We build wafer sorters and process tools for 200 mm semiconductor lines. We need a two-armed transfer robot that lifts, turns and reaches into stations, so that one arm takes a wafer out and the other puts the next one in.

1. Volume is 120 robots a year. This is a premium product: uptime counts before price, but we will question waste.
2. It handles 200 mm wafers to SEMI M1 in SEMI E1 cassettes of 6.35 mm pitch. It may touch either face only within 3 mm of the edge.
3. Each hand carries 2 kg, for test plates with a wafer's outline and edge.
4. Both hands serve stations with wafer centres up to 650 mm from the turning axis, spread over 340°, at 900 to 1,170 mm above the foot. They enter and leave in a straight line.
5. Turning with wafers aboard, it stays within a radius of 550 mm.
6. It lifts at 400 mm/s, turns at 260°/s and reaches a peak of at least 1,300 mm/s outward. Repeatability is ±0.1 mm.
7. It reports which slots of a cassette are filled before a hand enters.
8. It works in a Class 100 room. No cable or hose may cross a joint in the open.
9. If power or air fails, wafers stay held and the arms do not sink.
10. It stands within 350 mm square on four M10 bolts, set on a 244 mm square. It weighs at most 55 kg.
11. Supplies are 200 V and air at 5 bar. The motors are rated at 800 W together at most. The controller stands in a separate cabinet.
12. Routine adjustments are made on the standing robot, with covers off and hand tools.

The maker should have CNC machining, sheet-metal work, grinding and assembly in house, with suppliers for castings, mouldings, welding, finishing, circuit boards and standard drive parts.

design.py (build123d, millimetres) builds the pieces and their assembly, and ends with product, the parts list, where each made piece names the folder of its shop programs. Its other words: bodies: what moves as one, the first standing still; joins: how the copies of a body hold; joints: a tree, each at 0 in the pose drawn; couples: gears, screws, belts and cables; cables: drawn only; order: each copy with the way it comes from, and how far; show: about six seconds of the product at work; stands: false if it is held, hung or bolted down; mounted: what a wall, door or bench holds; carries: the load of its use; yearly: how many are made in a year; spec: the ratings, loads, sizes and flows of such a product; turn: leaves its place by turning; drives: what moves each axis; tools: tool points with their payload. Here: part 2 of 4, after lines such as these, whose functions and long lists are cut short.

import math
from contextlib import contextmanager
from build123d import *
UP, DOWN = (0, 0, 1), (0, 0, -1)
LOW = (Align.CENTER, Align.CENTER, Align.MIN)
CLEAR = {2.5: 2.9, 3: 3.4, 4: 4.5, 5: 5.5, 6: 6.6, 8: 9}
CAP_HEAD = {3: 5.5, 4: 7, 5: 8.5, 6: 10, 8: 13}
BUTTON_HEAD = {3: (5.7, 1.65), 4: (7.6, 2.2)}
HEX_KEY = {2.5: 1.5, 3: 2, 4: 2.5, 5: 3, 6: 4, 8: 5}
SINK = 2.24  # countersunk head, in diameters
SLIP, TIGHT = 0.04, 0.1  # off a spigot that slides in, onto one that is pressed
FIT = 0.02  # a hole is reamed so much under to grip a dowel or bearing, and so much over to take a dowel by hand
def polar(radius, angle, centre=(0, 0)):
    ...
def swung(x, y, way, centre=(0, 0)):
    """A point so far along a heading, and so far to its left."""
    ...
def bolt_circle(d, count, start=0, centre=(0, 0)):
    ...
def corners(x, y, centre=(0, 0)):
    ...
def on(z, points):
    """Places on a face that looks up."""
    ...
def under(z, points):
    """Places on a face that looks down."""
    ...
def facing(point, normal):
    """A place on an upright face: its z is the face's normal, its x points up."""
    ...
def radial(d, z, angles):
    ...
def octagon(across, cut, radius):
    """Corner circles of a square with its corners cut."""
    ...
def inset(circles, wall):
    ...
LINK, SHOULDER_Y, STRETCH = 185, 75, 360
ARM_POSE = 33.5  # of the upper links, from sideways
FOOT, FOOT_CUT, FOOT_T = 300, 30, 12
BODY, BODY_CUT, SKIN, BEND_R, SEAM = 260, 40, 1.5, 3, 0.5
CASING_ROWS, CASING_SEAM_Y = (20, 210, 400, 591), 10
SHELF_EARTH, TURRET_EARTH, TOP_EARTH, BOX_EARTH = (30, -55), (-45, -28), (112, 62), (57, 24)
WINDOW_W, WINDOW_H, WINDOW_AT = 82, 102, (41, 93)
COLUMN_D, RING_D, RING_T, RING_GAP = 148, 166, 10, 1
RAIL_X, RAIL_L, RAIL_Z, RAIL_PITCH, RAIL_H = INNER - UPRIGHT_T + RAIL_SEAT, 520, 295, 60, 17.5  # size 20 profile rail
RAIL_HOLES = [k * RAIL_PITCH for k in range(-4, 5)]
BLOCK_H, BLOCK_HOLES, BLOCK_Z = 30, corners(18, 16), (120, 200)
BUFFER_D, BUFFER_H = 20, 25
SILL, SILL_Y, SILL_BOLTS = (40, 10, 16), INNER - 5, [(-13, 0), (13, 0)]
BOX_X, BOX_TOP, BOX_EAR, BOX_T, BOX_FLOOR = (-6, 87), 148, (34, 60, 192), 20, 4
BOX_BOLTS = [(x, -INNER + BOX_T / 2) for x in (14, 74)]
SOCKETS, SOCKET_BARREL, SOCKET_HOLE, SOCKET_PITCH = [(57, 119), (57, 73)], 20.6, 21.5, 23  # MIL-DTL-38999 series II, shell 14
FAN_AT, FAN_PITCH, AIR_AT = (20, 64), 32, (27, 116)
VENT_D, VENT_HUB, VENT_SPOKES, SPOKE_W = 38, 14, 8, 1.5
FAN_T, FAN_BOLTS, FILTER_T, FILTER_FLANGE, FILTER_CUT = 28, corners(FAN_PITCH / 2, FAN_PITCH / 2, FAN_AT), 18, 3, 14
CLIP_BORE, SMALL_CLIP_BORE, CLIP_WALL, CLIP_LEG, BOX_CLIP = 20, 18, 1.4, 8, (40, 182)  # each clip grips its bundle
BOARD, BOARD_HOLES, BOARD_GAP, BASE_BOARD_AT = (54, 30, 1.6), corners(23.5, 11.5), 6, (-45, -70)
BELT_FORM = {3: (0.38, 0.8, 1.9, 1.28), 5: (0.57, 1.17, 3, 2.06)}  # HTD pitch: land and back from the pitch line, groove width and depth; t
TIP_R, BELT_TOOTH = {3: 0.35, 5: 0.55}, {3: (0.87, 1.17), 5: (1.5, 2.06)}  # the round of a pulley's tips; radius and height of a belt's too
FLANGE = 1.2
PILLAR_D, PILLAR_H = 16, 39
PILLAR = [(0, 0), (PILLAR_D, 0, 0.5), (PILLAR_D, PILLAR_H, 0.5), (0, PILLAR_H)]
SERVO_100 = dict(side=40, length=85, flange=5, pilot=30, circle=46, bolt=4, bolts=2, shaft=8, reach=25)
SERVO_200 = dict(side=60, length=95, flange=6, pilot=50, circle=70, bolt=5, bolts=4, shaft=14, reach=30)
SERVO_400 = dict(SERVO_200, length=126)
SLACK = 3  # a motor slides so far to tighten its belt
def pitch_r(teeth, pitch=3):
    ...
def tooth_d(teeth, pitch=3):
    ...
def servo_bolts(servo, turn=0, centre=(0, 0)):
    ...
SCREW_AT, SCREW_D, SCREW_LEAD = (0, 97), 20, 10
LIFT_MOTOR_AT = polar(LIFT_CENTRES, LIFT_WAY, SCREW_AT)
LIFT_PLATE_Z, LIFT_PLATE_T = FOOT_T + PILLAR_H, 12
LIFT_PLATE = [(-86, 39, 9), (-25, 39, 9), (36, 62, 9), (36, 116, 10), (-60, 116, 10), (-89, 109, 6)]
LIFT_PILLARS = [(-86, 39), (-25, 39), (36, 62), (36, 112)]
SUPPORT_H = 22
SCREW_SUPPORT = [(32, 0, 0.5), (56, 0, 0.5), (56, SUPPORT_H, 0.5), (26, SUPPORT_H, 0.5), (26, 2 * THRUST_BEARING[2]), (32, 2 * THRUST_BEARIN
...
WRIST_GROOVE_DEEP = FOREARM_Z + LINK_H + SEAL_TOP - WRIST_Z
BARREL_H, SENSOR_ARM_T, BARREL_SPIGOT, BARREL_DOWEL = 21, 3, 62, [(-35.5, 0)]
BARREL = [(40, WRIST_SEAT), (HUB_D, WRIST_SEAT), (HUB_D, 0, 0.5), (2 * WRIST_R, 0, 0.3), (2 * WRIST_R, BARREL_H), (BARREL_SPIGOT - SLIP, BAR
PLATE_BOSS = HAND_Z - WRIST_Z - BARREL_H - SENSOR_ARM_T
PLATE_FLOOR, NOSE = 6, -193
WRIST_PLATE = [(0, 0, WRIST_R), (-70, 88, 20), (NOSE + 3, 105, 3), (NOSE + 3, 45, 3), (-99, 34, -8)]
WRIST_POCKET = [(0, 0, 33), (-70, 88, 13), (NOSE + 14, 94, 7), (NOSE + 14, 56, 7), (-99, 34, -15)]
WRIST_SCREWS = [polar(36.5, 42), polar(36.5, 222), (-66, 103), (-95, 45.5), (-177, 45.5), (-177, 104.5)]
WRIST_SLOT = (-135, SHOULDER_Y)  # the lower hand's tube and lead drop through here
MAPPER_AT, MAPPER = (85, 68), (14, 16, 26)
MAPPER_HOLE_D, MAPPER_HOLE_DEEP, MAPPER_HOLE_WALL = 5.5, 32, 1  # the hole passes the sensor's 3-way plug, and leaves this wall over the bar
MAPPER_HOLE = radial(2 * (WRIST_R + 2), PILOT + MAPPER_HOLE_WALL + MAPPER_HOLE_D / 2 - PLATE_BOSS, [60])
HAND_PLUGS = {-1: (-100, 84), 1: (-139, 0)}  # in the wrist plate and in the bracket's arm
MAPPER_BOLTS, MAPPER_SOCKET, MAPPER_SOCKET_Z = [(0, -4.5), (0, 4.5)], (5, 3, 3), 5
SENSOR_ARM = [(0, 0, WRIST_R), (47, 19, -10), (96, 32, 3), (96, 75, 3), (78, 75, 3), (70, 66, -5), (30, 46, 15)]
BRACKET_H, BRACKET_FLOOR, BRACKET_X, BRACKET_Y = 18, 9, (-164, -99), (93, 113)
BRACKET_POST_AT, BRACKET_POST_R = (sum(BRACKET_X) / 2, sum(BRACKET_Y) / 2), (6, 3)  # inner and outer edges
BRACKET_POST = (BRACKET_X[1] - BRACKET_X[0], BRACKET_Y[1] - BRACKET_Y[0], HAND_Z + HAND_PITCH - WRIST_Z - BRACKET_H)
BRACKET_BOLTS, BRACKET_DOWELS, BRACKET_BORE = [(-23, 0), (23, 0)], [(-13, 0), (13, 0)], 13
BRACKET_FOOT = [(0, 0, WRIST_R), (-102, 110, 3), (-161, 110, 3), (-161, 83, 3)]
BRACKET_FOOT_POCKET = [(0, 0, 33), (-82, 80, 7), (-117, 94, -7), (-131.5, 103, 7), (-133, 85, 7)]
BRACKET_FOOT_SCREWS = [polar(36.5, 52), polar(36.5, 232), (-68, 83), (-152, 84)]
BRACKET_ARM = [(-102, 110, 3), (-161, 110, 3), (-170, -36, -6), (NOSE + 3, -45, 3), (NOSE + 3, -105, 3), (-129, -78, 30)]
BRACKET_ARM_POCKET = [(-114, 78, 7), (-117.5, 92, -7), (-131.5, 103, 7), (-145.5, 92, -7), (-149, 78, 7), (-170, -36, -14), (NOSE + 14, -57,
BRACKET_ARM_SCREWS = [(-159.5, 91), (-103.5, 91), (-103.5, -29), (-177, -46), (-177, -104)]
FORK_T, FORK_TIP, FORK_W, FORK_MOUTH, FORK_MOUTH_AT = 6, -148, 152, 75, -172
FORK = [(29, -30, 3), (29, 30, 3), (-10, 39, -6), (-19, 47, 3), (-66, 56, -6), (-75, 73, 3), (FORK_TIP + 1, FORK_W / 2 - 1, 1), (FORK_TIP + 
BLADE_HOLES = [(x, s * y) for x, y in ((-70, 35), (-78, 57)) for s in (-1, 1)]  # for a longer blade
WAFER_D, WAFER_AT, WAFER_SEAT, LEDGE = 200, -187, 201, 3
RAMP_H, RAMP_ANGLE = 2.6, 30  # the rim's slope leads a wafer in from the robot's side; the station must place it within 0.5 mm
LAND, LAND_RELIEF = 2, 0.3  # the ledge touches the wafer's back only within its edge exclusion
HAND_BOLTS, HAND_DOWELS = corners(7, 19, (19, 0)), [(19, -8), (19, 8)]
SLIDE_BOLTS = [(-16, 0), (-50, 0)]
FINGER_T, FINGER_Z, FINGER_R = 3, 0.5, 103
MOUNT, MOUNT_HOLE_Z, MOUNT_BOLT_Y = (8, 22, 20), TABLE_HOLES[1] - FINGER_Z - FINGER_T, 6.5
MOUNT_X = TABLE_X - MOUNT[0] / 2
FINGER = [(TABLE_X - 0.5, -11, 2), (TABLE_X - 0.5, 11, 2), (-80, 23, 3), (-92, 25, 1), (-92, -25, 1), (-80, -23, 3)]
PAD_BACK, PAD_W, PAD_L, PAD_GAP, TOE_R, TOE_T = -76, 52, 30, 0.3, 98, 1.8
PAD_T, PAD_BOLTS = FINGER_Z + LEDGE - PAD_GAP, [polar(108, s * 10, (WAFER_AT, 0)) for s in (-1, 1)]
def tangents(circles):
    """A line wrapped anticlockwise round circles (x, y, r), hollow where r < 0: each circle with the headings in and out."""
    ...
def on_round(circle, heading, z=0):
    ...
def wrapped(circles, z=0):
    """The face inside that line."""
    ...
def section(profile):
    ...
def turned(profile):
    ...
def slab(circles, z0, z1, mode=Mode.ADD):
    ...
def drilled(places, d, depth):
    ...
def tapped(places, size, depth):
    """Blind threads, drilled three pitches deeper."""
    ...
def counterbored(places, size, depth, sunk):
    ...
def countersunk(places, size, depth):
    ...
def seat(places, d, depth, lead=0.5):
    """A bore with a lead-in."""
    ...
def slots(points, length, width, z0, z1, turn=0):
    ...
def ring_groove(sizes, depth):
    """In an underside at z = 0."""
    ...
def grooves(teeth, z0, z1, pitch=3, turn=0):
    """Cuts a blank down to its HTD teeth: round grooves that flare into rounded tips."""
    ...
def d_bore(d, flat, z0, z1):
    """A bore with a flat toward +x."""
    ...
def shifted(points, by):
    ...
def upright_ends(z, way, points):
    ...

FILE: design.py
# The connector box lies on its back: x and y are the robot's x and z.
BOX_FOOT_HOLES = [facing((x, FOOT_T, BOX_T / 2), (0, -1, 0)) for x, _ in BOX_BOLTS]


def make_connector_box():
    (x0, x1), (ear0, ear1, ear_top) = BOX_X, BOX_EAR
    with BuildPart() as box:
        slab([(x0 + 2, FOOT_T + 2, 2), (x1 - 2, FOOT_T + 2, 2), (x1 - 2, BOX_TOP - 2, 2), (ear1 + 7, BOX_TOP + 7, -7), (ear1 - 4, ear_top - 4, 4),
              (ear0 + 4, ear_top - 4, 4), (ear0 - 7, BOX_TOP + 7, -7), (x0 + 2, BOX_TOP - 2, 2)], 0, BOX_T)
        with BuildSketch(Plane.XY.offset(BOX_FLOOR)):
            with Locations(WINDOW_AT):
                RectangleRounded(WINDOW_W, WINDOW_H, 4.5)
        extrude(amount=BOX_T, mode=Mode.SUBTRACT)
        drilled(on(BOX_FLOOR, SOCKETS), SOCKET_HOLE, BOX_FLOOR)
        drilled(on(BOX_FLOOR, [p for at in SOCKETS for p in corners(SOCKET_PITCH / 2, SOCKET_PITCH / 2, at)]), 3, BOX_FLOOR)
        drilled(on(BOX_FLOOR, FAN_BOLTS), CLEAR[3], BOX_FLOOR)
        drilled(on(BOX_FLOOR, [AIR_AT]), 10, BOX_FLOOR)
        with BuildSketch(Pos(*FAN_AT)) as vent:
            Circle(VENT_D / 2)
            Circle(VENT_HUB / 2, mode=Mode.SUBTRACT)
            with PolarLocations(VENT_D / 4, VENT_SPOKES):
                Rectangle(VENT_D / 2, SPOKE_W, mode=Mode.SUBTRACT)
            fillet(vent.vertices(), 1.8)
        extrude(amount=BOX_FLOOR, mode=Mode.SUBTRACT)
        tapped(under(0, [BOX_EARTH]), 3, 7)
        tapped(on(BOX_T, [(0, CASING_ROWS[0])]), 3, 7)
        tapped(under(0, [BOX_CLIP]), 5, 11)
        tapped(BOX_FOOT_HOLES, 6, 15)
    return box.part


SILL_HOLE = [facing((0, SILL[1] / 2, CASING_ROWS[0] - FOOT_T), (0, 1, 0))]


def make_sill_block():
    with BuildPart() as block:
        Box(*SILL, align=LOW)
        drilled(on(SILL[2], SILL_BOLTS), CLEAR[4], SILL[2])
        drilled(SILL_HOLE, 3, SILL[1])
    return block.part


def make_junction_board():
    with BuildPart() as board:
        Box(*BOARD, align=LOW)
        drilled(on(BOARD[2], BOARD_HOLES), 3.2, BOARD[2])
    return board.part


# ================================================================ lift
def make_pillar():
    with BuildPart() as pillar:
        revolve(section(PILLAR), Axis.Z)
        tapped(under(0, [(0, 0)]) + on(PILLAR_H, [(0, 0)]), 6, 15)
    return pillar.part


def make_lift_plate():
    with BuildPart() as plate:
        slab(LIFT_PLATE, 0, LIFT_PLATE_T)
        drilled(on(LIFT_PLATE_T, LIFT_PILLARS), CLEAR[6], LIFT_PLATE_T)
        drilled(on(LIFT_PLATE_T, [SCREW_AT]), 28, LIFT_PLATE_T)
        drilled(on(LIFT_PLATE_T, shifted(SUPPORT_BOLTS, SCREW_AT)), 4, LIFT_PLATE_T)
        slots([LIFT_MOTOR_AT], SERVO_400["pilot"] + 0.2 + SLACK, SERVO_400["pilot"] + 0.2, 0, LIFT_PLATE_T)
        slots(servo_bolts(SERVO_400, 0, LIFT_MOTOR_AT), CLEAR[5] + SLACK, CLEAR[5], 0, LIFT_PLATE_T)
    return plate.part


def make_screw_support():
    with BuildPart() as support:
        revolve(section(SCREW_SUPPORT), Axis.Z)
        drilled(on(SUPPORT_H, SUPPORT_BOLTS), CLEAR[4], SUPPORT_H)
    return support.part


CHEEK_SCREWS = [facing((CHEEK_X - CHEEK_T, y, z + dz - CHEEK_Z), (-1, 0, 0)) for z in BLOCK_Z for dz, y in BLOCK_HOLES]
CHEEK_EDGE_HOLES = [facing((CHEEK_X - CHEEK_T / 2, s * CROSS_Y, z - CHEEK_Z), (0, s, 0)) for s in (-1, 1) for z in CROSS_ROWS]  # in both edges, so that one cheek suits both sides
CHEEK_TOP_HOLES, CHEEK_DOWEL_HOLE = upright_ends(CHEEK_H, 1, CHEEK_BOLTS), upright_ends(CHEEK_H, 1, CHEEK_DOWELS)


def make_cheek():
    with BuildPart() as cheek:
        with Locations((CHEEK_X - CHEEK_T / 2, 0, 0)):
            Box(CHEEK_T, CHEEK_W, CHEEK_H, align=LOW)
        counterbored(CHEEK_SCREWS, 5, CHEEK_T, 5)
        tapped(CHEEK_EDGE_HOLES, 6, 17)
        tapped(CHEEK_TOP_HOLES, 6, 11)
        drilled(CHEEK_DOWEL_HOLE, 5 - FIT, 8)
    return cheek.part


CROSS_BOLTS = [facing((s * (CHEEK_X - CHEEK_T / 2), CROSS_Y + CROSS_T, z), (0, 1, 0)) for s in (-1, 1) for z in CROSS_ROWS]
CROSS_ANCHOR_BOLTS = [facing((x, CROSS_Y + CROSS_T, z), (0, 1, 0)) for x, z in CHAIN_ANCHOR_BOLTS]


def make_cross_plate():
    with BuildPart() as plate:
        with Locations((0, CROSS_Y + CROSS_T / 2, CROSS_Z)):
            Box(2 * CHEEK_X, CROSS_T, CROSS_H, align=LOW)
        drilled(CROSS_BOLTS, CLEAR[6], CROSS_T)
        drilled(CROSS_ANCHOR_BOLTS, CLEAR[5], CROSS_T)
    return plate.part


def chain_bolts(x, top, way):
    return [facing((x, s * CHAIN_BOLT_Y, top - CHAIN_BOLT_Z), (way, 0, 0)) for s in (-1, 1)]


CHAIN_ANCHOR_HOLES = [Rot(0, 0, CHAIN_WAY) * p for p in chain_bolts(-CHAIN[0] / 2, CHAIN_ENDS[0], 1)]
CHAIN_ANCHOR_BACK_HOLES = [p * Pos(0, 0, -CROSS_T) for p in CROSS_ANCHOR_BOLTS]
CHAIN_POST_HOLES = chain_bolts(-CHAIN_POST[0] / 2, CHAIN_POST[2], -1)


def make_chain_anchor():
    near, far = (swung(-CHAIN[0] / 2, s * CHAIN[1] / 2, CHAIN_WAY) for s in (-1, 1))
    with BuildPart() as anchor:
        with BuildSketch(Plane.XY.offset(CHAIN_ENDS[0])):
            Polygon(near, far, (far[0], CROSS_Y), (CHAIN_ANCHOR_X, CROSS_Y), (CHAIN_ANCHOR_X, near[1]), align=None)
        extrude(amount=-CHAIN_ANCHOR_H)
        tapped(CHAIN_ANCHOR_HOLES, 4, 11)
        tapped(CHAIN_ANCHOR_BACK_HOLES, 5, 12)
    return anchor.part


def make_chain_post():
    with BuildPart() as post:
        Box(*CHAIN_POST, align=LOW)
        tapped(under(0, CHAIN_POST_BOLTS), 6, 15)
        drilled(CHAIN_POST_HOLES, 4, CHAIN_POST[0])
    return post.part


STOP_BOLTS = [tuple((block * Pos(*at)).position)[:2] for block in STOP_BLOCKS for at in STOP_BLOCK_BOLTS]


def make_shelf():
    unit = REDUCER_25
    with BuildPart() as shelf:
        slab(SHELF, 0, SHELF_T)
        seat(on(SHELF_T, [(0, 0)]), unit["body"], SHELF_T)
        drilled(on(SHELF_T, bolt_circle(unit["circle"], REDUCER_BOLTS)), unit["bolt"], SHELF_T)
        drilled(on(SHELF_T, [SCREW_AT]), SCREW_D + 4, SHELF_T)
        drilled(on(SHELF_T, shifted(NUT_BOLTS, SCREW_AT)), 6, SHELF_T)
        counterbored(on(SHELF_T, CHEEK_BOLTS + TURN_PILLARS), 6, SHELF_T, 7)
        drilled(on(SHELF_T, CHEEK_DOWELS), 5 + FIT, SHELF_T)
        drilled(on(SHELF_T, STOP_BOLTS), CLEAR[6], SHELF_T)
        drilled(on(SHELF_T, FLAG_BOLTS), 3, SHELF_T)
        tapped(under(0, [SHELF_EARTH]), 3, 7)
    return shelf.part


def make_limit_flag():
    x0, x1 = FLAG_X
    with BuildPart() as flag:
        with BuildSketch(Plane.YZ.offset(x0)) as angle:
            Polygon((FLAG_Y, 0), (FLAG_Y, -FLAG_H), (FLAG_Y + FLAG_T, -FLAG_H), (FLAG_Y + FLAG_T, -FLAG_T), (FLAG_Y + FLAG_FOOT, -FLAG_T), (FLAG_Y + FLAG_FOOT, 0), align=None)
            fillet(angle.vertices().sort_by_distance((FLAG_Y + FLAG_T, -FLAG_T, 0))[0], FLAG_T)
            fillet(angle.vertices().sort_by_distance((FLAG_Y, 0, 0))[0], 2 * FLAG_T)
        extrude(amount=x1 - x0)
        with Locations((x1, FLAG_Y, -FLAG_H)):  # the vane that cuts the sensors' beams
            Box(FLAG_REACH - x1, FLAG_T, FLAG_H - VANE_Z, align=Align.MIN)
        drilled(on(0, FLAG_BOLTS), CLEAR[3], FLAG_T)
    return flag.part


# ================================================================ turn
def make_motor_plate():
    t = MOTOR_PLATE_T
    with BuildPart() as plate:
        slab(MOTOR_PLATE, 0, t)
        seat(under(0, [(0, 0)]), SERVO_200["pilot"], t)
        drilled(on(t, servo_bolts(SERVO_200)), SERVO_200["bolt"], t)
        slots(MOTOR_PLATE_SLOTS, CLEAR[6] + SLACK, CLEAR[6], 0, t)
    return plate.part


def input_pulley(blank, teeth, unit):
    with BuildPart() as pulley:
        revolve(section(blank), Axis.Z)
        grooves(teeth, 0, INPUT_H - FLANGE)
        drilled(on(INPUT_SEAT, bolt_circle(unit["in_circle"], 6)), CLEAR[3], INPUT_SEAT)
    return pulley.part


def make_turn_pulley():
    return input_pulley(TURN_PULLEY, TURN_TEETH, REDUCER_25)


def make_column_foot():
    with BuildPart() as foot:
        revolve(section(COLUMN_FOOT), Axis.Z)
        drilled(on(FOOT_FLOOR, bolt_circle(REDUCER_25["out_circle"], REDUCER_BOLTS)), CLEAR[4], FOOT_FLOOR)
        drilled(on(FOOT_FLOOR, [swung(x, y, TURN_WAY + 180) for x, y in DOG_BOLTS]), 6, FOOT_FLOOR)
        drilled(on(FOOT_FLOOR, AIR_HOLES), AIR_HOLE, FOOT_FLOOR)
        tapped(on(FOOT_FLOOR, LINER_BOLTS), 3, 7)
        drilled(FOOT_HOLES, 4, 7)
    return foot.part


def make_stop_dog():
    """Its round edge is what the turn's limit sensor sees."""
    (inner, outer), r, half = DOG_X, COLUMN_D / 2, DOG_W / 2
    with BuildPart() as dog:
        with BuildSketch():
            with BuildLine():
                Polyline(polar(r, DOG_ANGLE), (outer, half), (inner, half), (inner, -half), (outer, -half), polar(r, -DOG_ANGLE))
                ThreePointArc(polar(r, -DOG_ANGLE), (r, 0), polar(r, DOG_ANGLE))
            make_face()
        extrude(amount=DOG_T, dir=DOWN)
        slab(DOG_TOOTH, -DOG_T - DOG_TOOTH_H, -DOG_T)
        countersunk(under(-DOG_T, DOG_BOLTS), 6, DOG_T)
    return dog.part


TURN_SENSOR_HOLE = [facing((STOP_HEAD[1], 0, TURN_SENSOR_Z), (1, 0, 0))]


def make_stop_ring():
    """It lies round the reducer's flange."""
    with BuildPart() as ring:
        with BuildSketch() as outline:
            Circle(STOP_D / 2)
            Rectangle(STOP_HEAD[1], STOP_ARM, align=(Align.MIN, Align.CENTER))
            fillet(outline.vertices().filter_by(lambda v: 0 < v.X < STOP_D / 2 and abs(v.Y) > 1), STOP_FILLET)
        extrude(amount=STOP_RING_H)
        with Locations((STOP_R, 0, 0)):
            Box(STOP_HEAD[1] - STOP_HEAD[0], STOP_ARM, STOP_H, align=LOW)
        drilled(on(STOP_RING_H, [(0, 0)]), STOP_BORE, STOP_RING_H)
        drilled(TURN_SENSOR_HOLE, TURN_SENSOR[0], STOP_HEAD[1] - STOP_HEAD[0])
    return ring.part


STOP_BUFFER_HOLE = [facing((0, -STOP_BLOCK[1] / 2, STOP_Z), (0, -1, 0))]


def make_buffer_block():
    with BuildPart() as block:
        Box(*STOP_BLOCK, align=LOW)
        tapped(STOP_BUFFER_HOLE, 6, 12)
        tapped(under(0, STOP_BLOCK_BOLTS), 6, 14)
    return block.part


def make_cable_liner():
    with BuildPart() as liner:
        revolve(section(LINER), Axis.Z)
        drilled(on(2, LINER_BOLTS), CLEAR[3], 2)
    return liner.part


def make_column():
    with BuildPart() as column:
        revolve(section(COLUMN), Axis.Z)
        countersunk(COLUMN_HOLES, 4, 5)
    return column.part


def make_collar():
    with BuildPart() as collar:
        revolve(section(COLLAR), Axis.Z)
        tapped(on(COLLAR_H + PILOT, COLLAR_BOLTS), 5, 13)
        drilled(COLLAR_HOLES, 4, 7)
    return collar.part


# ================================================================ turret
def opposite(points):
    """One arm's points, and the other's."""
    return [(s * x, s * y) for s in (1, -1) for x, y in points]


def make_turret_floor():
    way, deep = CABLE_WAY / 2, FLOOR_T - CABLE_WAY_DEEP
    with BuildPart() as floor:
        slab(inset(TURRET, SKIN), 0, FLOOR_T)
        seat(under(0, [(0, 0)]), COLUMN_D + 0.1, PILOT)
        seat(on(FLOOR_T, SHOULDERS), 42, POST_SEAT, 0.3)
        seat(on(FLOOR_T, END_PILLARS), PILLAR_D, PILLAR_SEAT, 0.3)
        drilled(on(FLOOR_T, [TURRET_EARTH]), 3, FLOOR_T)
        slab([(0, -SHOULDER_Y, way), (0, SHOULDER_Y, way)], deep, FLOOR_T, Mode.SUBTRACT)
        slab([(-30, -42, way), (0, -42, way), (0, -32, way), (-30, -32, way)], deep, FLOOR_T, Mode.SUBTRACT)  # the valves' tubes turn here
        slab([(0, 36, way), (12, 36, way)], deep, FLOOR_T, Mode.SUBTRACT)  # and arm B's lead here
        drilled(on(FLOOR_T, [(0, 0)]), CABLE_HOLE, FLOOR_T)
        slots([HOST_SLOT_AT], *HOST_SLOT, 0, FLOOR_T, TURRET_SLOPE)
        with BuildSketch():
            with Locations(*opposite([SHOULDER_MOTOR_AT])):
                RectangleRounded(*MOTOR_WINDOW, 3.5, SHOULDER_WAY)
        extrude(amount=FLOOR_T, mode=Mode.SUBTRACT)
        drilled(on(FLOOR_T, opposite([swung(x, y, SHOULDER_WAY, SHOULDER_MOTOR_AT) for x, y in MOTOR_SLIDE_BOLTS])), 5, FLOOR_T)
        counterbored(on(FLOOR_T, COLLAR_BOLTS), 5, FLOOR_T, 5)
        counterbored(on(FLOOR_T, shifted(BAR_BOLTS, HANGER_AT)), 4, FLOOR_T, 4.5)
        drilled(on(FLOOR_T, opposite(shifted(SHOULDER_POST_BOLTS, SHOULDERS[1]))), 4, FLOOR_T)
        drilled(on(FLOOR_T - POST_SEAT, opposite(shifted(SHOULDER_POST_DOWELS, SHOULDERS[1]))), 5 - FIT, 6)
        countersunk(under(0, TURRET_PILLARS), 6, FLOOR_T)
        tapped(FLOOR_EDGE_HOLES, 3, 7)
    return floor.part


def make_motor_slide():
    t = MOTOR_SLIDE_T
    with BuildPart() as slide:
        slab(MOTOR_SLIDE, 0, t)
        seat(under(0, [(0, 0)]), SERVO_100["pilot"], t)
        drilled(on(t, servo_bolts(SERVO_100)), SERVO_100["bolt"], t)
        slots(MOTOR_SLIDE_BOLTS, CLEAR[5] + SLACK, CLEAR[5], 0, t)
    return slide.part


HANGER_CLIP_HOLE = [facing((0, -BAR[1] / 2, HANGER_L - BAR_END), (0, -1, 0))]


def make_clip_hanger():
    with BuildPart() as bar:
        Box(*BAR, HANGER_L, align=LOW)
        tapped(under(0, BAR_BOLTS), 4, 12)
        drilled(HANGER_CLIP_HOLE, 5, BAR[1])
    return bar.part


BOARD_MOUNT_HOLES = [facing((x, -BOARD_MOUNT[1] / 2, -BOARD_MOUNT[2] / 2), (0, -1, 0)) for x in BOARD_MOUNT_BOLTS]


def make_board_mount():
    with BuildPart() as mount:
        Box(*BOARD_MOUNT, align=(Align.CENTER, Align.CENTER, Align.MAX))
        drilled(on(0, BOARD_HOLES), 3, BOARD_MOUNT[2])
        drilled(BOARD_MOUNT_HOLES, CLEAR[3], BOARD_MOUNT[1])
    return mount.part


def make_end_pillar():
    with BuildPart() as pillar:
        revolve(section(END_PILLAR), Axis.Z)
        tapped(under(0, [(0, 0)]) + on(END_PILLAR_H, [(0, 0)]), 6, 16)
    return pillar.part


def make_turret_deck():
    unit = REDUCER_17
    with BuildPart() as deck:
        slab(inset(TURRET, SKIN), 0, DECK_T)
        drilled(on(DECK_T, SHOULDERS), DECK_SEAT_D, DECK_SEAT)
        seat(on(DECK_T - DECK_SEAT, SHOULDERS), unit["body"], DECK_T)
        drilled(on(DECK_T, [p for at in SHOULDERS for p in bolt_circle(unit["circle"], REDUCER_BOLTS, 0, at)]), unit["bolt"], DECK_T)
        drilled(on(DECK_T, opposite([(0, SHOULDER_Y - SHOULDER_STOP_R)])), SHOULDER_PIN - FIT, SHOULDER_PIN_DEEP)
        seat(under(0, END_PILLARS), PILLAR_D, PILLAR_SEAT, 0.3)
        countersunk(on(DECK_T, TURRET_PILLARS), 6, DECK_T)
        tapped(under(0, shifted(VALVE_BOLTS, VALVE_AT)), 3, 7)
        tapped(under(0, [tuple((TURRET_BOARD * p).position)[:2] for p in BOARD_MOUNT_HOLES]), 3, 9.5)
        tapped(DECK_EDGE_HOLES, 3, 7)
    return deck.part

def make_turret_cover():
    height = TURRET_TOP - TURRET_Z
    with BuildPart() as skin:
        slab(TURRET, 0, height)
        slab(inset(TURRET, SKIN), 0, height, Mode.SUBTRACT)
        with Locations(*[Rot(0, 0, a) * on_turret(TURRET_SEAM, height / 2) for a in (0, 180)]):
            Box(height, SEAM, 4 * SKIN, mode=Mode.SUBTRACT)
    with BuildPart() as cover:
        add(skin.solids().sort_by(Axis.Y)[-1])
        drilled([p for z in TURRET_ROWS for p in turret_holes(z)], CLEAR[3], SKIN)
    return cover.part


KEY_SEAT = facing((KEY_FLOOR, 0, KEY_Z), (1, 0, 0))


def make_shoulder_post():
    with BuildPart() as post:
        revolve(section(SHOULDER_POST), Axis.Z)
        countersunk(on(6, SHOULDER_POST_BOLTS), 4, 6)
        drilled(on(6, SHOULDER_POST_DOWELS), 5 + FIT, 6)
        with BuildSketch(KEY_SEAT):
            SlotOverall(*KEY)
        extrude(amount=KEY[1], mode=Mode.SUBTRACT)
    return post.part


def make_input_pulley():
    return input_pulley(INPUT_PULLEY, INPUT_TEETH, REDUCER_17)


def make_shoulder_ring():
    with BuildPart() as ring:
        revolve(section(SHOULDER_RING), Axis.Z)
        drilled(on(SHOULDER_RING_H, [(SHOULDER_STOP_R, 0)]), SHOULDER_PIN + 0.5, SHOULDER_RING_H)
    return ring.part


def make_shoulder_pulley():
    with BuildPart() as pulley:
        revolve(section(SHOULDER_PULLEY), Axis.Z)
        grooves(UPPER_BELT["large"], SHOULDER_SKIRT, SHOULDER_SKIRT + UPPER_TEETH_H, ARM_PITCH, SHOULDER_GROOVE_TURN)
        Box(KEY_ROOF, KEY[1], SHOULDER_NUT_Z, align=(Align.MIN, Align.CENTER, Align.MIN), mode=Mode.SUBTRACT)
        drilled(on(SHOULDER_NUT_Z, WEB_HOLES), WEB_HOLE, SHOULDER_NUT_Z)
    return pulley.part


# ================================================================ arms
UPPER_IDLER_SCREW = (UPPER_BELT["idler"][0] + THROW, UPPER_BELT["idler"][1])
FOREARM_IDLER_SCREW = (LINK - FOREARM_BELT["idler"][0] - THROW, -FOREARM_BELT["idler"][1])


def link_inside(outline, size, idler_screw):
    """The hollow, with the idler's pad, the plugs' stub and the far post's seat."""
    hollow = inset(outline, LINK_WALL)
    slope, corner = math.asin((hollow[0][2] - hollow[1][2]) / LINK), 7
    half = (hollow[0][2] - corner - (LINK_PAD_END + corner) * math.sin(slope)) / math.cos(slope)
    slab(hollow, LINK_PAD, LINK_H, Mode.SUBTRACT)
    slab([(LINK_PAD_END + corner, -half, corner), hollow[1], (LINK_PAD_END + corner, half, corner)], LINK_FLOOR, LINK_PAD, Mode.SUBTRACT)
    with Locations(idler_screw):
        Cylinder(IDLER_PAD_D / 2, IDLER_PAD, align=LOW)
    drilled(on(IDLER_PAD, [idler_screw]), 8, IDLER_PAD)
    with Locations(size["plug"]):
        Cylinder(PLUG_STUB[0] / 2, PLUG_STUB[1], align=LOW)
    tapped(on(PLUG_STUB[1], [size["plug"]]), 3, 7)
    seat(on(LINK_FLOOR, [(LINK, 0)]), POST_FLANGE, POST_SEAT, 0.3)
    countersunk(under(0, shifted(POST_BOLTS, (LINK, 0))), 4, LINK_FLOOR)


def make_upper_link():
    unit = REDUCER_17
    face, swing = REDUCER_Z + unit["out_z"] - UPPER_Z, STOP_PAD_FROM + STOP_PAD_ARC
    with BuildPart() as link:
        slab(UPPER, 0, LINK_H)
        link_inside(UPPER, UPPER_BELT, UPPER_IDLER_SCREW)
        Cylinder(BOSS_D / 2, BOSS_H, align=LOW)
        drilled(under(0, [(0, 0)]), unit["body"] + 2, face)
        with Locations((0, 0, face - OUT_SPIGOT)):  # centres the link in the reducer's output
            Cylinder((unit["recess"] - SLIP) / 2, OUT_SPIGOT, align=LOW)
        seat(on(BOSS_H, [(0, 0)]), STEADY_BEARING[1] - FIT, BOSS_H)
        counterbored(on(BOSS_H, bolt_circle(unit["out_circle"], REDUCER_BOLTS)), 3, BOSS_H, 3.5)
        with BuildSketch():  # the stop pin runs in here
            SlotArc(Edge.make_circle(SHOULDER_STOP_R, start_angle=180 - swing, end_angle=180 + swing), STOP_PAD_W)
        extrude(amount=SHOULDER_STOP_DEEP, mode=Mode.SUBTRACT)
        ring_groove(SHOULDER_GROOVE, SHOULDER_GROOVE_DEEP)
        tapped(on(LINK_H, UPPER_SCREWS + CAP_SCREWS), 2.5, 7)
    return link.part


def make_stop_pad():
    with BuildPart() as pad:
        with BuildSketch():
            SlotArc(Edge.make_circle(SHOULDER_STOP_R, start_angle=0, end_angle=STOP_PAD_ARC), STOP_PAD_W)
        extrude(amount=STOP_PAD_H)
    return pad.part


def make_forearm():
    with BuildPart() as link:
        slab(FOREARM, 0, LINK_H)
        link_inside(FOREARM, FOREARM_BELT, FOREARM_IDLER_SCREW)
        seat(under(0, [(0, 0)]), HUB_D, PILOT)
        drilled(on(LINK_PAD, [(0, 0)]), 34, LINK_PAD)
        drilled(on(LINK_PAD, HUB_BOLTS), AIM_HOLE, LINK_PAD)
        drilled(on(LINK_PAD, HUB_BOLTS), CAP_HEAD[4] + 1, AIM_SUNK)
        counterbored(on(LINK_PAD, ELBOW_RING_BOLTS), 3, LINK_PAD, AIM_SUNK)
        tapped(on(LINK_H, FOREARM_SCREWS + WRIST_CAP_SCREWS), 2.5, 7)
    return link.part


def lid(outline, screws, hub=False, end=None):
    with BuildPart() as cover:
        slab(outline, 0, LID)
        countersunk(on(LID, screws), 2.5, LID)
        if hub:
            drilled(on(LID, [(LINK, 0)]), SEAL_OUT + 0.3, LID)
        if end:
            split(bisect_by=Plane.XZ.offset(-end), keep=Keep.TOP)
    return cover.part


def elbow_end(more):
    """The end of an upper link's top that lies under the forearm."""
    with BuildSketch(mode=Mode.PRIVATE) as end:
        with Locations((LINK, 0)):
            Circle(CAP_R + more)
        with Locations((LINK - CAP_BACK - more, 0)):
            Rectangle(LINK, LINK, align=(Align.MIN, Align.CENTER))
    return end.sketch


def make_upper_link_cover():
    with BuildPart() as cover:
        add(lid(UPPER, UPPER_SCREWS))
        extrude(elbow_end(SEAM), LID, dir=UP, mode=Mode.SUBTRACT)
    return cover.part


def make_elbow_cap():
    with BuildPart() as cap:
        add(lid(UPPER, CAP_SCREWS, hub=True))
        extrude(elbow_end(0), LID, dir=UP, mode=Mode.INTERSECT)
    return cap.part


def make_forearm_cover():
    with BuildPart() as cover:
        add(lid(FOREARM, FOREARM_SCREWS))
        split(bisect_by=Plane.YZ.offset(WRIST_SEAM - SEAM), keep=Keep.BOTTOM)
    return cover.part


def make_wrist_cap():
    with BuildPart() as cap:
        add(lid(FOREARM, WRIST_CAP_SCREWS, hub=True))
        split(bisect_by=Plane.YZ.offset(WRIST_SEAM), keep=Keep.TOP)
    return cap.part


def make_seal_ring():
    return turned(SEAL_RING)


def pivot_post(profile, flat_from=None):
    with BuildPart() as post:
        revolve(section(profile), Axis.Z)
        with Locations((-POST_FLANGE / 2, 0, 0)):  # the cables come in here
            Box(POST_FLANGE, *POST_SLOT, align=LOW, mode=Mode.SUBTRACT)
        drilled(on(POST_FLANGE_H, POST_BOLTS), 4, POST_FLANGE_H)
        if flat_from:
            with Locations((POST_FLAT, 0, flat_from)):
                Box(5, 30, 40, align=(Align.MIN, Align.CENTER, Align.MIN), mode=Mode.SUBTRACT)
    return post.part


ELBOW_FLAT_Z = ELBOW_HUB_Z - POST_Z + ELBOW_HUB_H


def make_elbow_post():
    return pivot_post(ELBOW_POST, ELBOW_FLAT_Z)


def make_wrist_post():
    return pivot_post(WRIST_POST)


def make_pivot_hub():
    with BuildPart() as hub:
        revolve(section(PIVOT_HUB), Axis.Z)
        tapped(on(HUB_H, HUB_BOLTS), 4, 11.5)
        tapped(under(0, PULLEY_BOLTS), 4, 8)
    return hub.part


def make_bearing_spacer():
    return turned(SPACER)


def make_elbow_spacer():
    return turned(ELBOW_SPACER)


def make_elbow_pulley():
    """Pulley and hub in one, so that the elbow's bearings lie far apart."""
    with BuildPart() as pulley:
        revolve(section(ELBOW_PULLEY), Axis.Z)
        grooves(UPPER_BELT["small"], ELBOW_SKIRT, ELBOW_SKIRT + UPPER_TEETH_H, ARM_PITCH)
        tapped(on(ELBOW_HUB_H, HUB_BOLTS), 4, 11.5)
    return pulley.part


def make_post_pulley():
    with BuildPart() as pulley:
        revolve(section(POST_PULLEY), Axis.Z)
        grooves(FOREARM_BELT["small"], POST_PULLEY_H - FOREARM_TEETH_H, POST_PULLEY_H, ARM_PITCH, POST_GROOVE_TURN)
        d_bore(POST_D_BORE, POST_FLAT + D_PLAY, 0, POST_PULLEY_H)
    return pulley.part


def make_wrist_pulley():
    with BuildPart() as pulley:
        revolve(section(WRIST_PULLEY), Axis.Z)
        grooves(FOREARM_BELT["large"], WRIST_SKIRT, WRIST_SKIRT + FOREARM_TEETH_H, ARM_PITCH)
        countersunk(under(-WRIST_WEB, PULLEY_BOLTS), 4, WRIST_WEB)
    return pulley.part


def make_elbow_ring():
    with BuildPart() as ring:
        revolve(section(ELBOW_RING), Axis.Z)
        ring_groove(SEAL_GROOVE, ELBOW_GROOVE_DEEP)
        drilled(on(ELBOW_RING_H, ELBOW_RING_BOLTS), 3, ELBOW_RING_H)
    return ring.part


def make_eccentric():
    with BuildPart() as eccentric:
        revolve(section(ECCENTRIC), Axis.Z)
        with BuildSketch(Plane.XY.offset(CIRCLIP_Z)):
            Circle(IDLER_BEARING[0])
            Circle(CIRCLIP_GROOVE[0] / 2, mode=Mode.SUBTRACT)
        extrude(amount=CIRCLIP_GROOVE[1], mode=Mode.SUBTRACT)
        with BuildSketch(Plane.XY.offset(ECCENTRIC_H)):
            Circle(IDLER_BEARING[0])
            RegularPolygon(ECCENTRIC_FLATS / 2, 6, major_radius=False, mode=Mode.SUBTRACT)
        extrude(amount=-ECCENTRIC_HEX_H, mode=Mode.SUBTRACT)
        counterbored(on(ECCENTRIC_H, [(THROW, 0)]), 8, ECCENTRIC_H, ECCENTRIC_SUNK)
    return eccentric.part


def make_idler_spacer():
    return turned(IDLER_SPACER)


def make_idler_roller():
    return turned(ROLLER)


# ================================================================ wrists and hands
def make_wrist_barrel():
    with BuildPart() as barrel:
        revolve(section(BARREL), Axis.Z)
        ring_groove(SEAL_GROOVE, WRIST_GROOVE_DEEP)
        drilled(on(BARREL[-1][1], HUB_BOLTS), CLEAR[4], BARREL[-1][1])
        drilled(on(BARREL_H, BARREL_DOWEL), 3 - FIT, 5)
    return barrel.part


def make_sensor_arm():
    with BuildPart() as arm:
        slab(SENSOR_ARM, 0, SENSOR_ARM_T)
        drilled(on(SENSOR_ARM_T, [(0, 0)]), BARREL_SPIGOT + 0.3, SENSOR_ARM_T)
        drilled(on(SENSOR_ARM_T, shifted(MAPPER_BOLTS, MAPPER_AT)), CLEAR[3], SENSOR_ARM_T)
        drilled(on(SENSOR_ARM_T, BARREL_DOWEL), 3.2, SENSOR_ARM_T)
    return arm.part


def hand_mount(side):
    y = -side * SHOULDER_Y
    drilled(on(PLATE_FLOOR, [HAND_PLUGS[side]]), 3, PLATE_FLOOR)
    drilled(on(PLATE_FLOOR, shifted(HAND_BOLTS, (NOSE, y))), 4, PLATE_FLOOR)
    drilled(on(PLATE_FLOOR, shifted(HAND_DOWELS, (NOSE, y))), 3 + FIT, PLATE_FLOOR)


def make_wrist_plate(lead_hole=True):
    with BuildPart() as plate:
        slab(WRIST_PLATE, 0, PLATE_H)
        with Locations((0, 0, -PLATE_BOSS)):
            Cylinder(WRIST_R - 0.2, PLATE_BOSS, align=LOW)
        slab(WRIST_POCKET, PLATE_FLOOR, PLATE_H, Mode.SUBTRACT)
        seat(under(-PLATE_BOSS, [(0, 0)]), BARREL_SPIGOT, PILOT)
        drilled(on(PLATE_FLOOR, [(0, 0)]), 30, PLATE_FLOOR + PLATE_BOSS)
        drilled(on(PLATE_FLOOR, HUB_BOLTS), CLEAR[4], PLATE_FLOOR + PLATE_BOSS)
        if lead_hole:
            drilled(MAPPER_HOLE, MAPPER_HOLE_D, MAPPER_HOLE_DEEP)
        drilled(under(-PLATE_BOSS, BARREL_DOWEL), 3 + FIT, 5)
        slots([WRIST_SLOT], 26, 14, 0, PLATE_FLOOR)
        hand_mount(-1)
        tapped(on(PLATE_H, WRIST_SCREWS), 2.5, 7)
    return plate.part


def make_wrist_plate_cover():
    return lid(WRIST_PLATE, WRIST_SCREWS)


def make_bracket_foot():
    with BuildPart() as foot:
        slab(BRACKET_FOOT, 0, BRACKET_H)
        slab(BRACKET_FOOT_POCKET, BRACKET_FLOOR, BRACKET_H, Mode.SUBTRACT)
        seat(under(0, [(0, 0)]), HUB_D, WRIST_SEAT)
        ring_groove(SEAL_GROOVE, WRIST_GROOVE_DEEP)
        drilled(on(BRACKET_FLOOR, [(0, 0)]), 39, BRACKET_FLOOR)
        drilled(on(BRACKET_FLOOR, HUB_BOLTS), CLEAR[4], BRACKET_FLOOR)
        counterbored(under(0, shifted(BRACKET_BOLTS, BRACKET_POST_AT)), 5, BRACKET_H, 6)
        drilled(on(BRACKET_H, shifted(BRACKET_DOWELS, BRACKET_POST_AT)), 3 + FIT, 5)
        tapped(on(BRACKET_H, BRACKET_FOOT_SCREWS), 2.5, 7)
    return foot.part


def make_bracket_foot_cover():
    return lid(BRACKET_FOOT, BRACKET_FOOT_SCREWS, end=BRACKET_Y[0] - 0.3)


def make_bracket_post():
    height = BRACKET_POST[2]
    with BuildPart() as post:
        with BuildSketch() as plan:
            Rectangle(*BRACKET_POST[:2])
            fillet(plan.vertices().group_by(Axis.Y)[0], BRACKET_POST_R[0])
            fillet(plan.vertices().group_by(Axis.Y)[-1], BRACKET_POST_R[1])
        extrude(amount=height)
        drilled(on(height, [(0, 0)]), BRACKET_BORE, height)
        tapped(on(height, BRACKET_BOLTS) + under(0, BRACKET_BOLTS), 5, 12)
        drilled(on(height, BRACKET_DOWELS) + under(0, BRACKET_DOWELS), 3 - FIT, 6)
    return post.part


def make_bracket_arm():
    with BuildPart() as arm:
        slab(BRACKET_ARM, 0, PLATE_H)
        slab(BRACKET_ARM_POCKET, PLATE_FLOOR, PLATE_H, Mode.SUBTRACT)
        with Locations((NOSE, -SHOULDER_Y, PLATE_FLOOR)):  # the upper hand's tube and lead leave here
            Box(20, 30, PLATE_H, align=LOW, mode=Mode.SUBTRACT)
        drilled(on(PLATE_FLOOR, [BRACKET_POST_AT]), BRACKET_BORE, PLATE_FLOOR)
        counterbored(on(PLATE_H, shifted(BRACKET_BOLTS, BRACKET_POST_AT)), 5, PLATE_H, 6)
        drilled(under(0, shifted(BRACKET_DOWELS, BRACKET_POST_AT)), 3 + FIT, 5)
        hand_mount(1)
        tapped(on(PLATE_H, BRACKET_ARM_SCREWS), 2.5, 7)
    return arm.part


def make_bracket_arm_cover():
    return lid(BRACKET_ARM, BRACKET_ARM_SCREWS)


def make_fork():
    with BuildPart() as fork:
        slab(FORK, -FORK_T, 0)
        drilled(on(0, [(FORK_MOUTH_AT, 0)]), 2 * FORK_MOUTH, FORK_T)
        drilled(on(0, [(WAFER_AT, 0)]), WAFER_SEAT, LEDGE)
        drilled(on(0, [(WAFER_AT, 0)]), WAFER_D - 2 * LAND, LEDGE + LAND_RELIEF)
        with Locations((WAFER_AT, 0, -RAMP_H)):
            Cone(WAFER_SEAT / 2, WAFER_SEAT / 2 + RAMP_H * math.tan(math.radians(RAMP_ANGLE)), RAMP_H, align=LOW, mode=Mode.SUBTRACT)
        with BuildSketch():  # the pad lies here
            with Locations((PAD_BACK + 1, 0)):
                RectangleRounded(PAD_L, PAD_W + 4, 6, align=(Align.MAX, Align.CENTER))
        extrude(amount=-LEDGE, mode=Mode.SUBTRACT)
        with BuildSketch():  # the finger's mount passes here
            with Locations((MOUNT_X, 0)):
                RectangleRounded(MOUNT[0] + 3, MOUNT[1] + 4, 3.5)
        extrude(amount=-FORK_T, mode=Mode.SUBTRACT)
        drilled(on(0, BLADE_HOLES), 3, FORK_T)
        drilled(on(0, HAND_BOLTS), CLEAR[4], FORK_T)
        drilled(on(0, HAND_DOWELS), 3 - FIT, 5)
        drilled(on(0, SLIDE_BOLTS), CLEAR[3], FORK_T)
    return fork.part


FINGER_BOLTS = [(MOUNT_X, -MOUNT_BOLT_Y), (MOUNT_X, MOUNT_BOLT_Y)]


def make_finger():
    with BuildPart() as finger:
        slab(FINGER, 0, FINGER_T)
        drilled(on(FINGER_T, [(WAFER_AT, 0)]), 2 * FINGER_R, FINGER_T)
        drilled(on(FINGER_T, FINGER_BOLTS), CLEAR[3], FINGER_T)
        drilled(on(FINGER_T, PAD_BOLTS), 2.5, FINGER_T)
    return finger.part


def make_finger_pad():
    with BuildPart() as pad:
        with BuildSketch():
            with Locations((PAD_BACK, 0)):
                RectangleRounded(PAD_L, PAD_W, 5, align=(Align.MAX, Align.CENTER))
        extrude(amount=PAD_T)
        drilled(on(PAD_T, [(WAFER_AT, 0)]), 2 * TOE_R, PAD_T)
        drilled(on(PAD_T, [(WAFER_AT, 0)]), 2 * FINGER_R, PAD_T - TOE_T)
        countersunk(under(0, PAD_BOLTS), 2.5, PAD_T)
    return pad.part


MOUNT_HOLES = [facing((-MOUNT[0] / 2, y, MOUNT_HOLE_Z), (-1, 0, 0)) for y in (-MOUNT_BOLT_Y, MOUNT_BOLT_Y)]
MOUNT_END_HOLES = under(0, [(0, y) for _, y in FINGER_BOLTS])


def make_finger_mount():
    with BuildPart() as mount:
        Box(*MOUNT, align=LOW)
        drilled(MOUNT_HOLES, CLEAR[3], MOUNT[0])
        tapped(MOUNT_END_HOLES, 3, 6.5)
    return mount.part


# ================================================================ bought pieces
def screw(standard, size, length):
    """ISO 4762 cap, ISO 7380 button, ISO 10642 countersunk or ISO 4026 set screw."""
    tip = [(0, -length), (size, -length, 0.1 * size)]
    if standard == 4762:
        top, head = size, [(size, 0), (CAP_HEAD[size], 0), (CAP_HEAD[size], size, 0.1 * size)]
    elif standard == 7380:
        across, top = BUTTON_HEAD[size]
        head = [(size, 0), (across, 0), (across, 0.2 * top), (0.8 * across, 0.7 * top), (0.45 * across, top)]
    elif standard == 10642:
        top, head = 0, [(size, (1 - SINK) * size / 2), (SINK * size, 0)]
    else:
        top, head = 0, [(size, 0)]
    with BuildPart() as piece:
        revolve(section(tip + head + [(0, top)]), Axis.Z)
        with BuildSketch(Plane.XY.offset(top)):
            RegularPolygon((HEX_KEY[size] + {4762: 0.5, 4026: -0.5}.get(standard, 0)) / 2, 6, major_radius=False)
        extrude(amount=-0.4 * size, mode=Mode.SUBTRACT)
    return piece.part


def hexagon(across, height, bore, stud=0):
    """An ISO 4032 nut, or a standoff with a stud."""
    with BuildPart() as piece:
        with BuildSketch():
            RegularPolygon(across / 2, 6, major_radius=False)
        extrude(amount=height)
        drilled(on(height, [(0, 0)]), bore, height - (1 if stud else 0))
        if stud:
            Cylinder(bore / 2, stud, align=(Align.CENTER, Align.CENTER, Align.MAX))
    return piece.part


def hex_bolt(size, length, across, height):
    """ISO 4017."""
    with BuildPart() as bolt:
        revolve(section([(0, -length), (size, -length, 0.12 * size), (size, 0), (0, 0)]), Axis.Z)
        with BuildSketch():
            RegularPolygon(across / 2, 6, major_radius=False)
        extrude(amount=height)
    return bolt.part


def make_key():
    with BuildPart() as key:
        with BuildSketch():
            SlotOverall(*KEY)
        extrude(amount=KEY[1])
    return key.part


def make_circlip():
    inner, back, lug, wide, gap, hole = CIRCLIP_GROOVE[0] / 2, 3, 4.4, 4, 4.2, 2
    across = (gap + wide) / 2
    down = math.sqrt((inner + lug - hole) ** 2 - across ** 2)
    with BuildPart() as ring:
        with BuildSketch() as flat:
            with Locations((0, 0.2 * back)):
                Circle(inner + 0.8 * back)
            with Locations((-across, -0.6 * inner), (across, -0.6 * inner)):
                Rectangle(wide, inner + lug, align=(Align.CENTER, Align.MAX))
            Circle(inner + lug, mode=Mode.INTERSECT)
            Circle(inner, mode=Mode.SUBTRACT)
            Rectangle(gap, inner + 2 * lug, align=(Align.CENTER, Align.MAX), mode=Mode.SUBTRACT)
            fillet(flat.vertices(), 0.15 * back)
            with Locations((-across, -down), (across, -down)):
                Circle(hole / 2, mode=Mode.SUBTRACT)
        extrude(amount=CIRCLIP_T)
    return ring.part


def dowel(d, length):
    return turned([(0, 0), (d, 0, 0.1 * d), (d, length, 0.1 * d), (0, length)])


def bearing_ring(size, outer):
    bore, outside, width = size
    race = bore + 0.32 * (outside - bore)
    if not outer:
        return turned([(bore, 0), (race, 0), (race, width), (bore, width)])
    land = bore + outside - race  # the shields lie 0.3 below the faces
    return turned([(race + 0.4, 0.3), (land, 0.3), (land, 0), (outside, 0), (outside, width), (land, width), (land, width - 0.3), (race + 0.4, width - 0.3)])


def lock_nut(thread, outside, nose, height):
    with BuildPart() as nut:
        revolve(section([(thread, 0), (nose, 0), (nose, 0.5), (outside, 0.5, 0.5), (outside, height, 0.5), (thread, height)]), Axis.Z)
        with PolarLocations(outside / 2, 4, 45):
            Box(4, 4, height, align=LOW, mode=Mode.SUBTRACT)
    return nut.part


def servo_plug(servo, encoder):
    """Where a servo's power or encoder lead leaves its plug, along +x."""
    return servo["side"] / 2 + 10, 0, (12 if encoder else 42) - servo["length"]


def servo_case(servo):
    side, length = servo["side"], servo["length"]
    with BuildPart() as case:
        slab([(x, y, 3) for x, y in bolt_circle((side - 6) * math.sqrt(2), 4, 45)], -servo["flange"], 0)
        slab(octagon(side, side * 0.34, 1), -length, -servo["flange"])
        Cylinder(servo["pilot"] / 2 - 0.01, 3, align=LOW)
        for encoder in (False, True):
            with Locations(servo_plug(servo, encoder)):
                Box(11, 12, 14, align=(Align.MAX, Align.CENTER, Align.CENTER))
        drilled(on(0, servo_bolts(servo)), CLEAR[servo["bolt"]], servo["flange"])
        drilled(on(3, [(0, 0)]), servo["shaft"] + 0.1, length - 17)
        drilled(on(-12, [(0, 0)]), side / 2 + 1, length - 46)
    return case.part


def servo_rotor(servo):
    d, core, length = servo["shaft"], servo["side"] / 2, servo["length"]
    with BuildPart() as rotor:
        revolve(section([(0, 20.1 - length), (d, 20.1 - length), (d, 34.1 - length), (core, 34.1 - length), (core, -12.1), (d, -12.1), (d, servo["reach"], 0.5), (0, servo["reach"])]), Axis.Z)
        with Locations((d / 2 - 0.5, 0, 6)):  # flat for the set screw
            Box(2, d, servo["reach"], align=(Align.MIN, Align.CENTER, Align.MIN), mode=Mode.SUBTRACT)
    return rotor.part


def belt_middle(size):
    return size["hub_l"] + FLANGE + size["face"] / 2


def stock_pulley(size):
    rim, z0 = tooth_d(size["teeth"], size["pitch"]) + 4, size["hub_l"]
    z1, flange = z0 + size["face"] + 2 * FLANGE, 0 if size.get("plain") else FLANGE
    with BuildPart() as pulley:
        revolve(section([(size["bore"], 0), (size["hub"], 0), (size["hub"], z0), (rim, z0), (rim, z1), (size["bore"], z1)]), Axis.Z)
        grooves(size["teeth"], z0 + flange, z1 - flange, size["pitch"])
        drilled(radial(size["hub"], z0 / 2, (0, 90)), 4, size["hub"] / 2 - 2)
    return pulley.part


def reducer_housing(unit):
    top, body = unit["out_z"] - 1, unit["body"] - 0.02
    with BuildPart() as housing:
        revolve(section([(unit["shaft"] + 0.2, -unit["depth"]), (body, -unit["depth"], 0.8), (body, 0), (unit["flange"], 0), (unit["flange"], unit["flange_t"]), (body, unit["flange_t"]),
                         (body, top, 0.8), (unit["out"] + 0.1, top), (unit["out"] + 0.1, 2), (unit["shaft"] + 0.2, 2)]), Axis.Z)
        drilled(on(unit["flange_t"], bolt_circle(unit["circle"], REDUCER_BOLTS)), unit["bolt"] + 0.5, unit["flange_t"])
    return housing.part


def reducer_output(unit):
    with BuildPart() as output:
        revolve(section([(unit["shaft"] + 0.2, 2.1), (unit["out"] - 0.02, 2.1), (unit["out"] - 0.02, unit["out_z"], 0.5), (unit["shaft"] + 0.2, unit["out_z"])]), Axis.Z)
        drilled(on(unit["out_z"], [(0, 0)]), unit["recess"], 2)
        drilled(on(unit["out_z"], bolt_circle(unit["out_circle"], REDUCER_BOLTS)), unit["bolt"], 1.5 * unit["bolt"])
    return output.part


def reducer_input(unit):
    neck, end = -unit["depth"] - 0.1, unit["input"] - 0.02
    with BuildPart() as shaft:
        revolve(section([(unit["bore"], unit["in_z"]), (end, unit["in_z"], 0.5), (end, neck), (unit["shaft"], neck), (unit["shaft"], unit["out_z"] + 1, 0.5), (unit["bore"], unit["out_z"] + 1)]), Axis.Z)
        drilled(under(unit["in_z"], bolt_circle(unit["in_circle"], 6)), 3, 9)
    return shaft.part

def belt(wheels, teeth, width, pitch=3, phase=0):
    """An endless toothed belt round pitch circles; a tooth lies at the first wheel's far side, moved on by phase."""
    (land, back, *_), (crown, high) = BELT_FORM[pitch], BELT_TOOTH[pitch]
    arcs, runs = tangents(wheels), []
    for (c, a, b), (after, _, _) in zip(arcs, arcs[1:] + arcs[:1]):
        runs += [(c, a, c[2] * (b - a), True), (c, b, (on_round(after, b) - on_round(c, b)).length, False)]
    length = sum(run[2] for run in runs)

    def run_at(s):
        s %= length
        for c, heading, span, curved in runs:
            if s <= span:
                break
            s -= span
        return c, heading, curved, s

    def inside(s, u, depth):
        """So far along the pitch line, so deep, and so much further at that depth: a tooth keeps its width round a wheel."""
        c, _, curved, _ = run_at(s)
        c, heading, curved, s = run_at(s + u * (c[2] / (c[2] - depth) if curved else 1))
        place = on_round((c[0], c[1], c[2] - depth), heading + (s / c[2] if curved else 0), -width / 2)
        return place if curved else place + Vector(math.cos(heading), math.sin(heading)) * s

    start = wheels[0][2] * ((1.5 * math.pi - arcs[0][1]) % math.tau) + phase
    root = high - crown
    flank = [(crown, root), (crown + root * (1 - math.sqrt(0.5)), root * (1 - math.sqrt(0.5))), (crown + root, 0)]
    tooth = [(-u, v) for u, v in flank[::-1]] + [(0, high)] + flank
    points = [[inside(start + k * length / teeth, u, land + v) for u, v in tooth] for k in range(teeth)]
    edges = [edge for p, after in zip(points, points[1:] + points[:1]) for edge in (*[Edge.make_three_point_arc(*p[k:k + 3]) for k in (0, 2, 4)], Edge.make_line(p[-1], after[0]))]
    with BuildPart() as piece:
        extrude(Face(wrapped(inset(wheels, -back), -width / 2).outer_wire(), [Wire(edges)]), width, dir=UP)
    return piece.part


def motor_belt(large, small, centres, teeth, width=9, pitch=3):
    return belt([(0, 0, pitch_r(large, pitch)), (centres, 0, pitch_r(small, pitch))], teeth, width, pitch)


def link_belt(size, phase):
    wheels = [(0, 0, pitch_r(size["large"], ARM_PITCH)), (LINK, 0, pitch_r(size["small"], ARM_PITCH)), (*size["idler"], -IDLER_D / 2 - BELT_FORM[ARM_PITCH][1])]
    return belt(wheels, size["teeth"], size["width"], ARM_PITCH, phase)


def forearm_belt(side):
    return link_belt(FOREARM_BELT, -side * pitch_r(FOREARM_BELT["large"], ARM_PITCH) * math.radians(90 - ARM_POSE))


def make_ball_screw():
    with BuildPart() as shaft:
        revolve(section(BALL_SCREW), Axis.Z)
        with Locations((5.5, 0, -31)):  # flat for the set screw
            Box(2, 12, 30, align=(Align.MIN, Align.CENTER, Align.MAX), mode=Mode.SUBTRACT)
    return shaft.part


def make_ball_nut():
    with BuildPart() as nut:
        revolve(section([(SCREW_D, -54), (36, -54, 0.8), (36, -10), (58, -10), (58, 0), (SCREW_D, 0)]), Axis.Z)
        Box(60, 44, 120, mode=Mode.INTERSECT)
        drilled(on(0, NUT_BOLTS), CLEAR[6], 10)
    return nut.part


def rail_section(play):
    half = [(10 + play, -play), (10 + play, 8), (7.3 + play, 10), (7.3 + play, 12), (10 + play, 14), (10 + play, RAIL_H + play)]
    return Face(Wire.make_polygon([(0, y, z) for y, z in half + [(-y, z) for y, z in half[::-1]]]))


def make_rail():
    with BuildPart() as rail:
        extrude(rail_section(0), RAIL_L / 2, both=True)
        counterbored(on(RAIL_H, [(x, 0) for x in RAIL_HOLES]), 5, RAIL_H, 8.5)
    return rail.part


def make_rail_block():
    with BuildPart() as block:
        with Locations((0, 0, 4.6)):
            Box(50.5, 44, BLOCK_H - 4.6, align=LOW)
            Box(77.5, 42.6, BLOCK_H - 6, align=LOW)  # end caps
        extrude(rail_section(0.05), 40, both=True, mode=Mode.SUBTRACT)
        drilled(on(BLOCK_H, BLOCK_HOLES), 5, 6)
    return block.part


def buffer(height):
    return turned([(0, -10), (6, -10, 0.5), (6, 0), (BUFFER_D, 0), (BUFFER_D, height, 2), (0, height)])


def chain_band(size):
    """The U that the chain hangs in, so deep and so wide."""
    near, far, deep = -size[0] / 2, 2 * CHAIN_R + size[0] / 2, size[0]
    with BuildSketch(Plane.XZ.offset(-size[1] / 2), mode=Mode.PRIVATE) as band:
        with BuildLine():
            Polyline((near, CHAIN_BOW), (near, CHAIN_ENDS[0]), (near + deep, CHAIN_ENDS[0]), (near + deep, CHAIN_BOW))
            Polyline((far, CHAIN_BOW), (far, CHAIN_ENDS[1]), (far - deep, CHAIN_ENDS[1]), (far - deep, CHAIN_BOW))
            for x in (near, near + deep):
                ThreePointArc((x, CHAIN_BOW), (CHAIN_R, CHAIN_BOW - CHAIN_R + x), (2 * CHAIN_R - x, CHAIN_BOW))
        make_face()
    return band.sketch


def chain_joints():
    """Each has its z along the chain."""
    leg, bow = CHAIN_ENDS[0] - CHAIN_BOW, math.pi * CHAIN_R
    for k in range(1, CHAIN_LINKS + 2):
        s = k * CHAIN_PITCH - leg
        on_bow = min(max(s, 0), bow)
        yield Pos(CHAIN_R, 0, CHAIN_BOW) * Rot(0, -math.degrees(on_bow / CHAIN_R), 0) * Pos(-CHAIN_R, 0, on_bow - s)


CHAIN_WALL = (CHAIN[0] - CHAIN_INSIDE[0]) / 2
CHAIN_BOLTS = chain_bolts(CHAIN_WALL - CHAIN[0] / 2, CHAIN_ENDS[0], 1), chain_bolts(2 * CHAIN_R + CHAIN[0] / 2 - CHAIN_WALL, CHAIN_ENDS[1], -1)


def energy_chain(moving):
    with BuildPart() as chain:
        extrude(chain_band(CHAIN), CHAIN[1], dir=(0, -1, 0))
        extrude(chain_band(CHAIN_INSIDE), CHAIN_INSIDE[1], dir=(0, -1, 0), mode=Mode.SUBTRACT)
        with Locations(*chain_joints()):  # open between the cross bars
            Box(CHAIN[0] + 2, CHAIN_INSIDE[1], CHAIN_PITCH / 2, mode=Mode.SUBTRACT)
        with Locations((CHAIN[0] / 2, 0, CHAIN_ENDS[0]), (2 * CHAIN_R - CHAIN[0] / 2, 0, CHAIN_ENDS[1])):  # the end brackets are open toward each other
            Box(CHAIN[0], CHAIN_INSIDE[1], 2 * CHAIN_PITCH, mode=Mode.SUBTRACT)
        countersunk(CHAIN_BOLTS[0] + CHAIN_BOLTS[1], 4, CHAIN_WALL)
        split(bisect_by=Plane.YZ.offset(CHAIN[0] / 2 + (0.1 if moving else 0.2)), keep=Keep.BOTTOM if moving else Keep.TOP)
    return chain.part


def make_turn_sensor():
    return turned([(0, 0), (TURN_SENSOR[0], 0, 0.3), (TURN_SENSOR[0], TURN_SENSOR[1], 0.3), (0, TURN_SENSOR[1])])


def make_limit_sensor():
    with BuildPart() as sensor:
        Box(25, 7, 3, align=LOW)
        Box(7, 14, 22, align=LOW)
        with Locations((0, 0, 8)):
            Box(7, 5, 14, align=LOW, mode=Mode.SUBTRACT)
        drilled(on(3, LIMIT_HOLES), CLEAR[3], 3)
    return sensor.part


def make_socket_shell():
    with BuildPart() as shell:
        with BuildSketch():
            RectangleRounded(28.6, 28.6, 2.8)
        extrude(amount=2.5)
        revolve(section([(0, -14), (SOCKET_BARREL, -14), (SOCKET_BARREL, 0), (22, 0), (22, 16, 0.8), (0, 16)]), Axis.Z)
        drilled(on(16, [(0, 0)]), 17, 30)
        drilled(on(2.5, corners(SOCKET_PITCH / 2, SOCKET_PITCH / 2)), CLEAR[3], 2.5)
    return shell.part


def socket_insert(contacts, d):
    with BuildPart() as insert:
        revolve(section([(0, -14), (17, -14), (17, 15), (0, 15)]), Axis.Z)
        drilled(on(15, contacts), d, 6)
    return insert.part


POWER_CONTACTS = bolt_circle(12, 12) + bolt_circle(6, 6)
SIGNAL_CONTACTS = bolt_circle(13.5, 18) + bolt_circle(9, 12) + bolt_circle(4.5, 6) + [(0, 0)]


def make_fan():
    with BuildPart() as fan:
        with BuildSketch():
            RectangleRounded(40, 40, 3)
            Circle(19, mode=Mode.SUBTRACT)
            Circle(9)
            with PolarLocations(14, 7):
                Rectangle(11.5, 2.5, rotation=20)
        extrude(amount=FAN_T)
        drilled(on(FAN_T, corners(FAN_PITCH / 2, FAN_PITCH / 2)), CLEAR[3], FAN_T)
    return fan.part
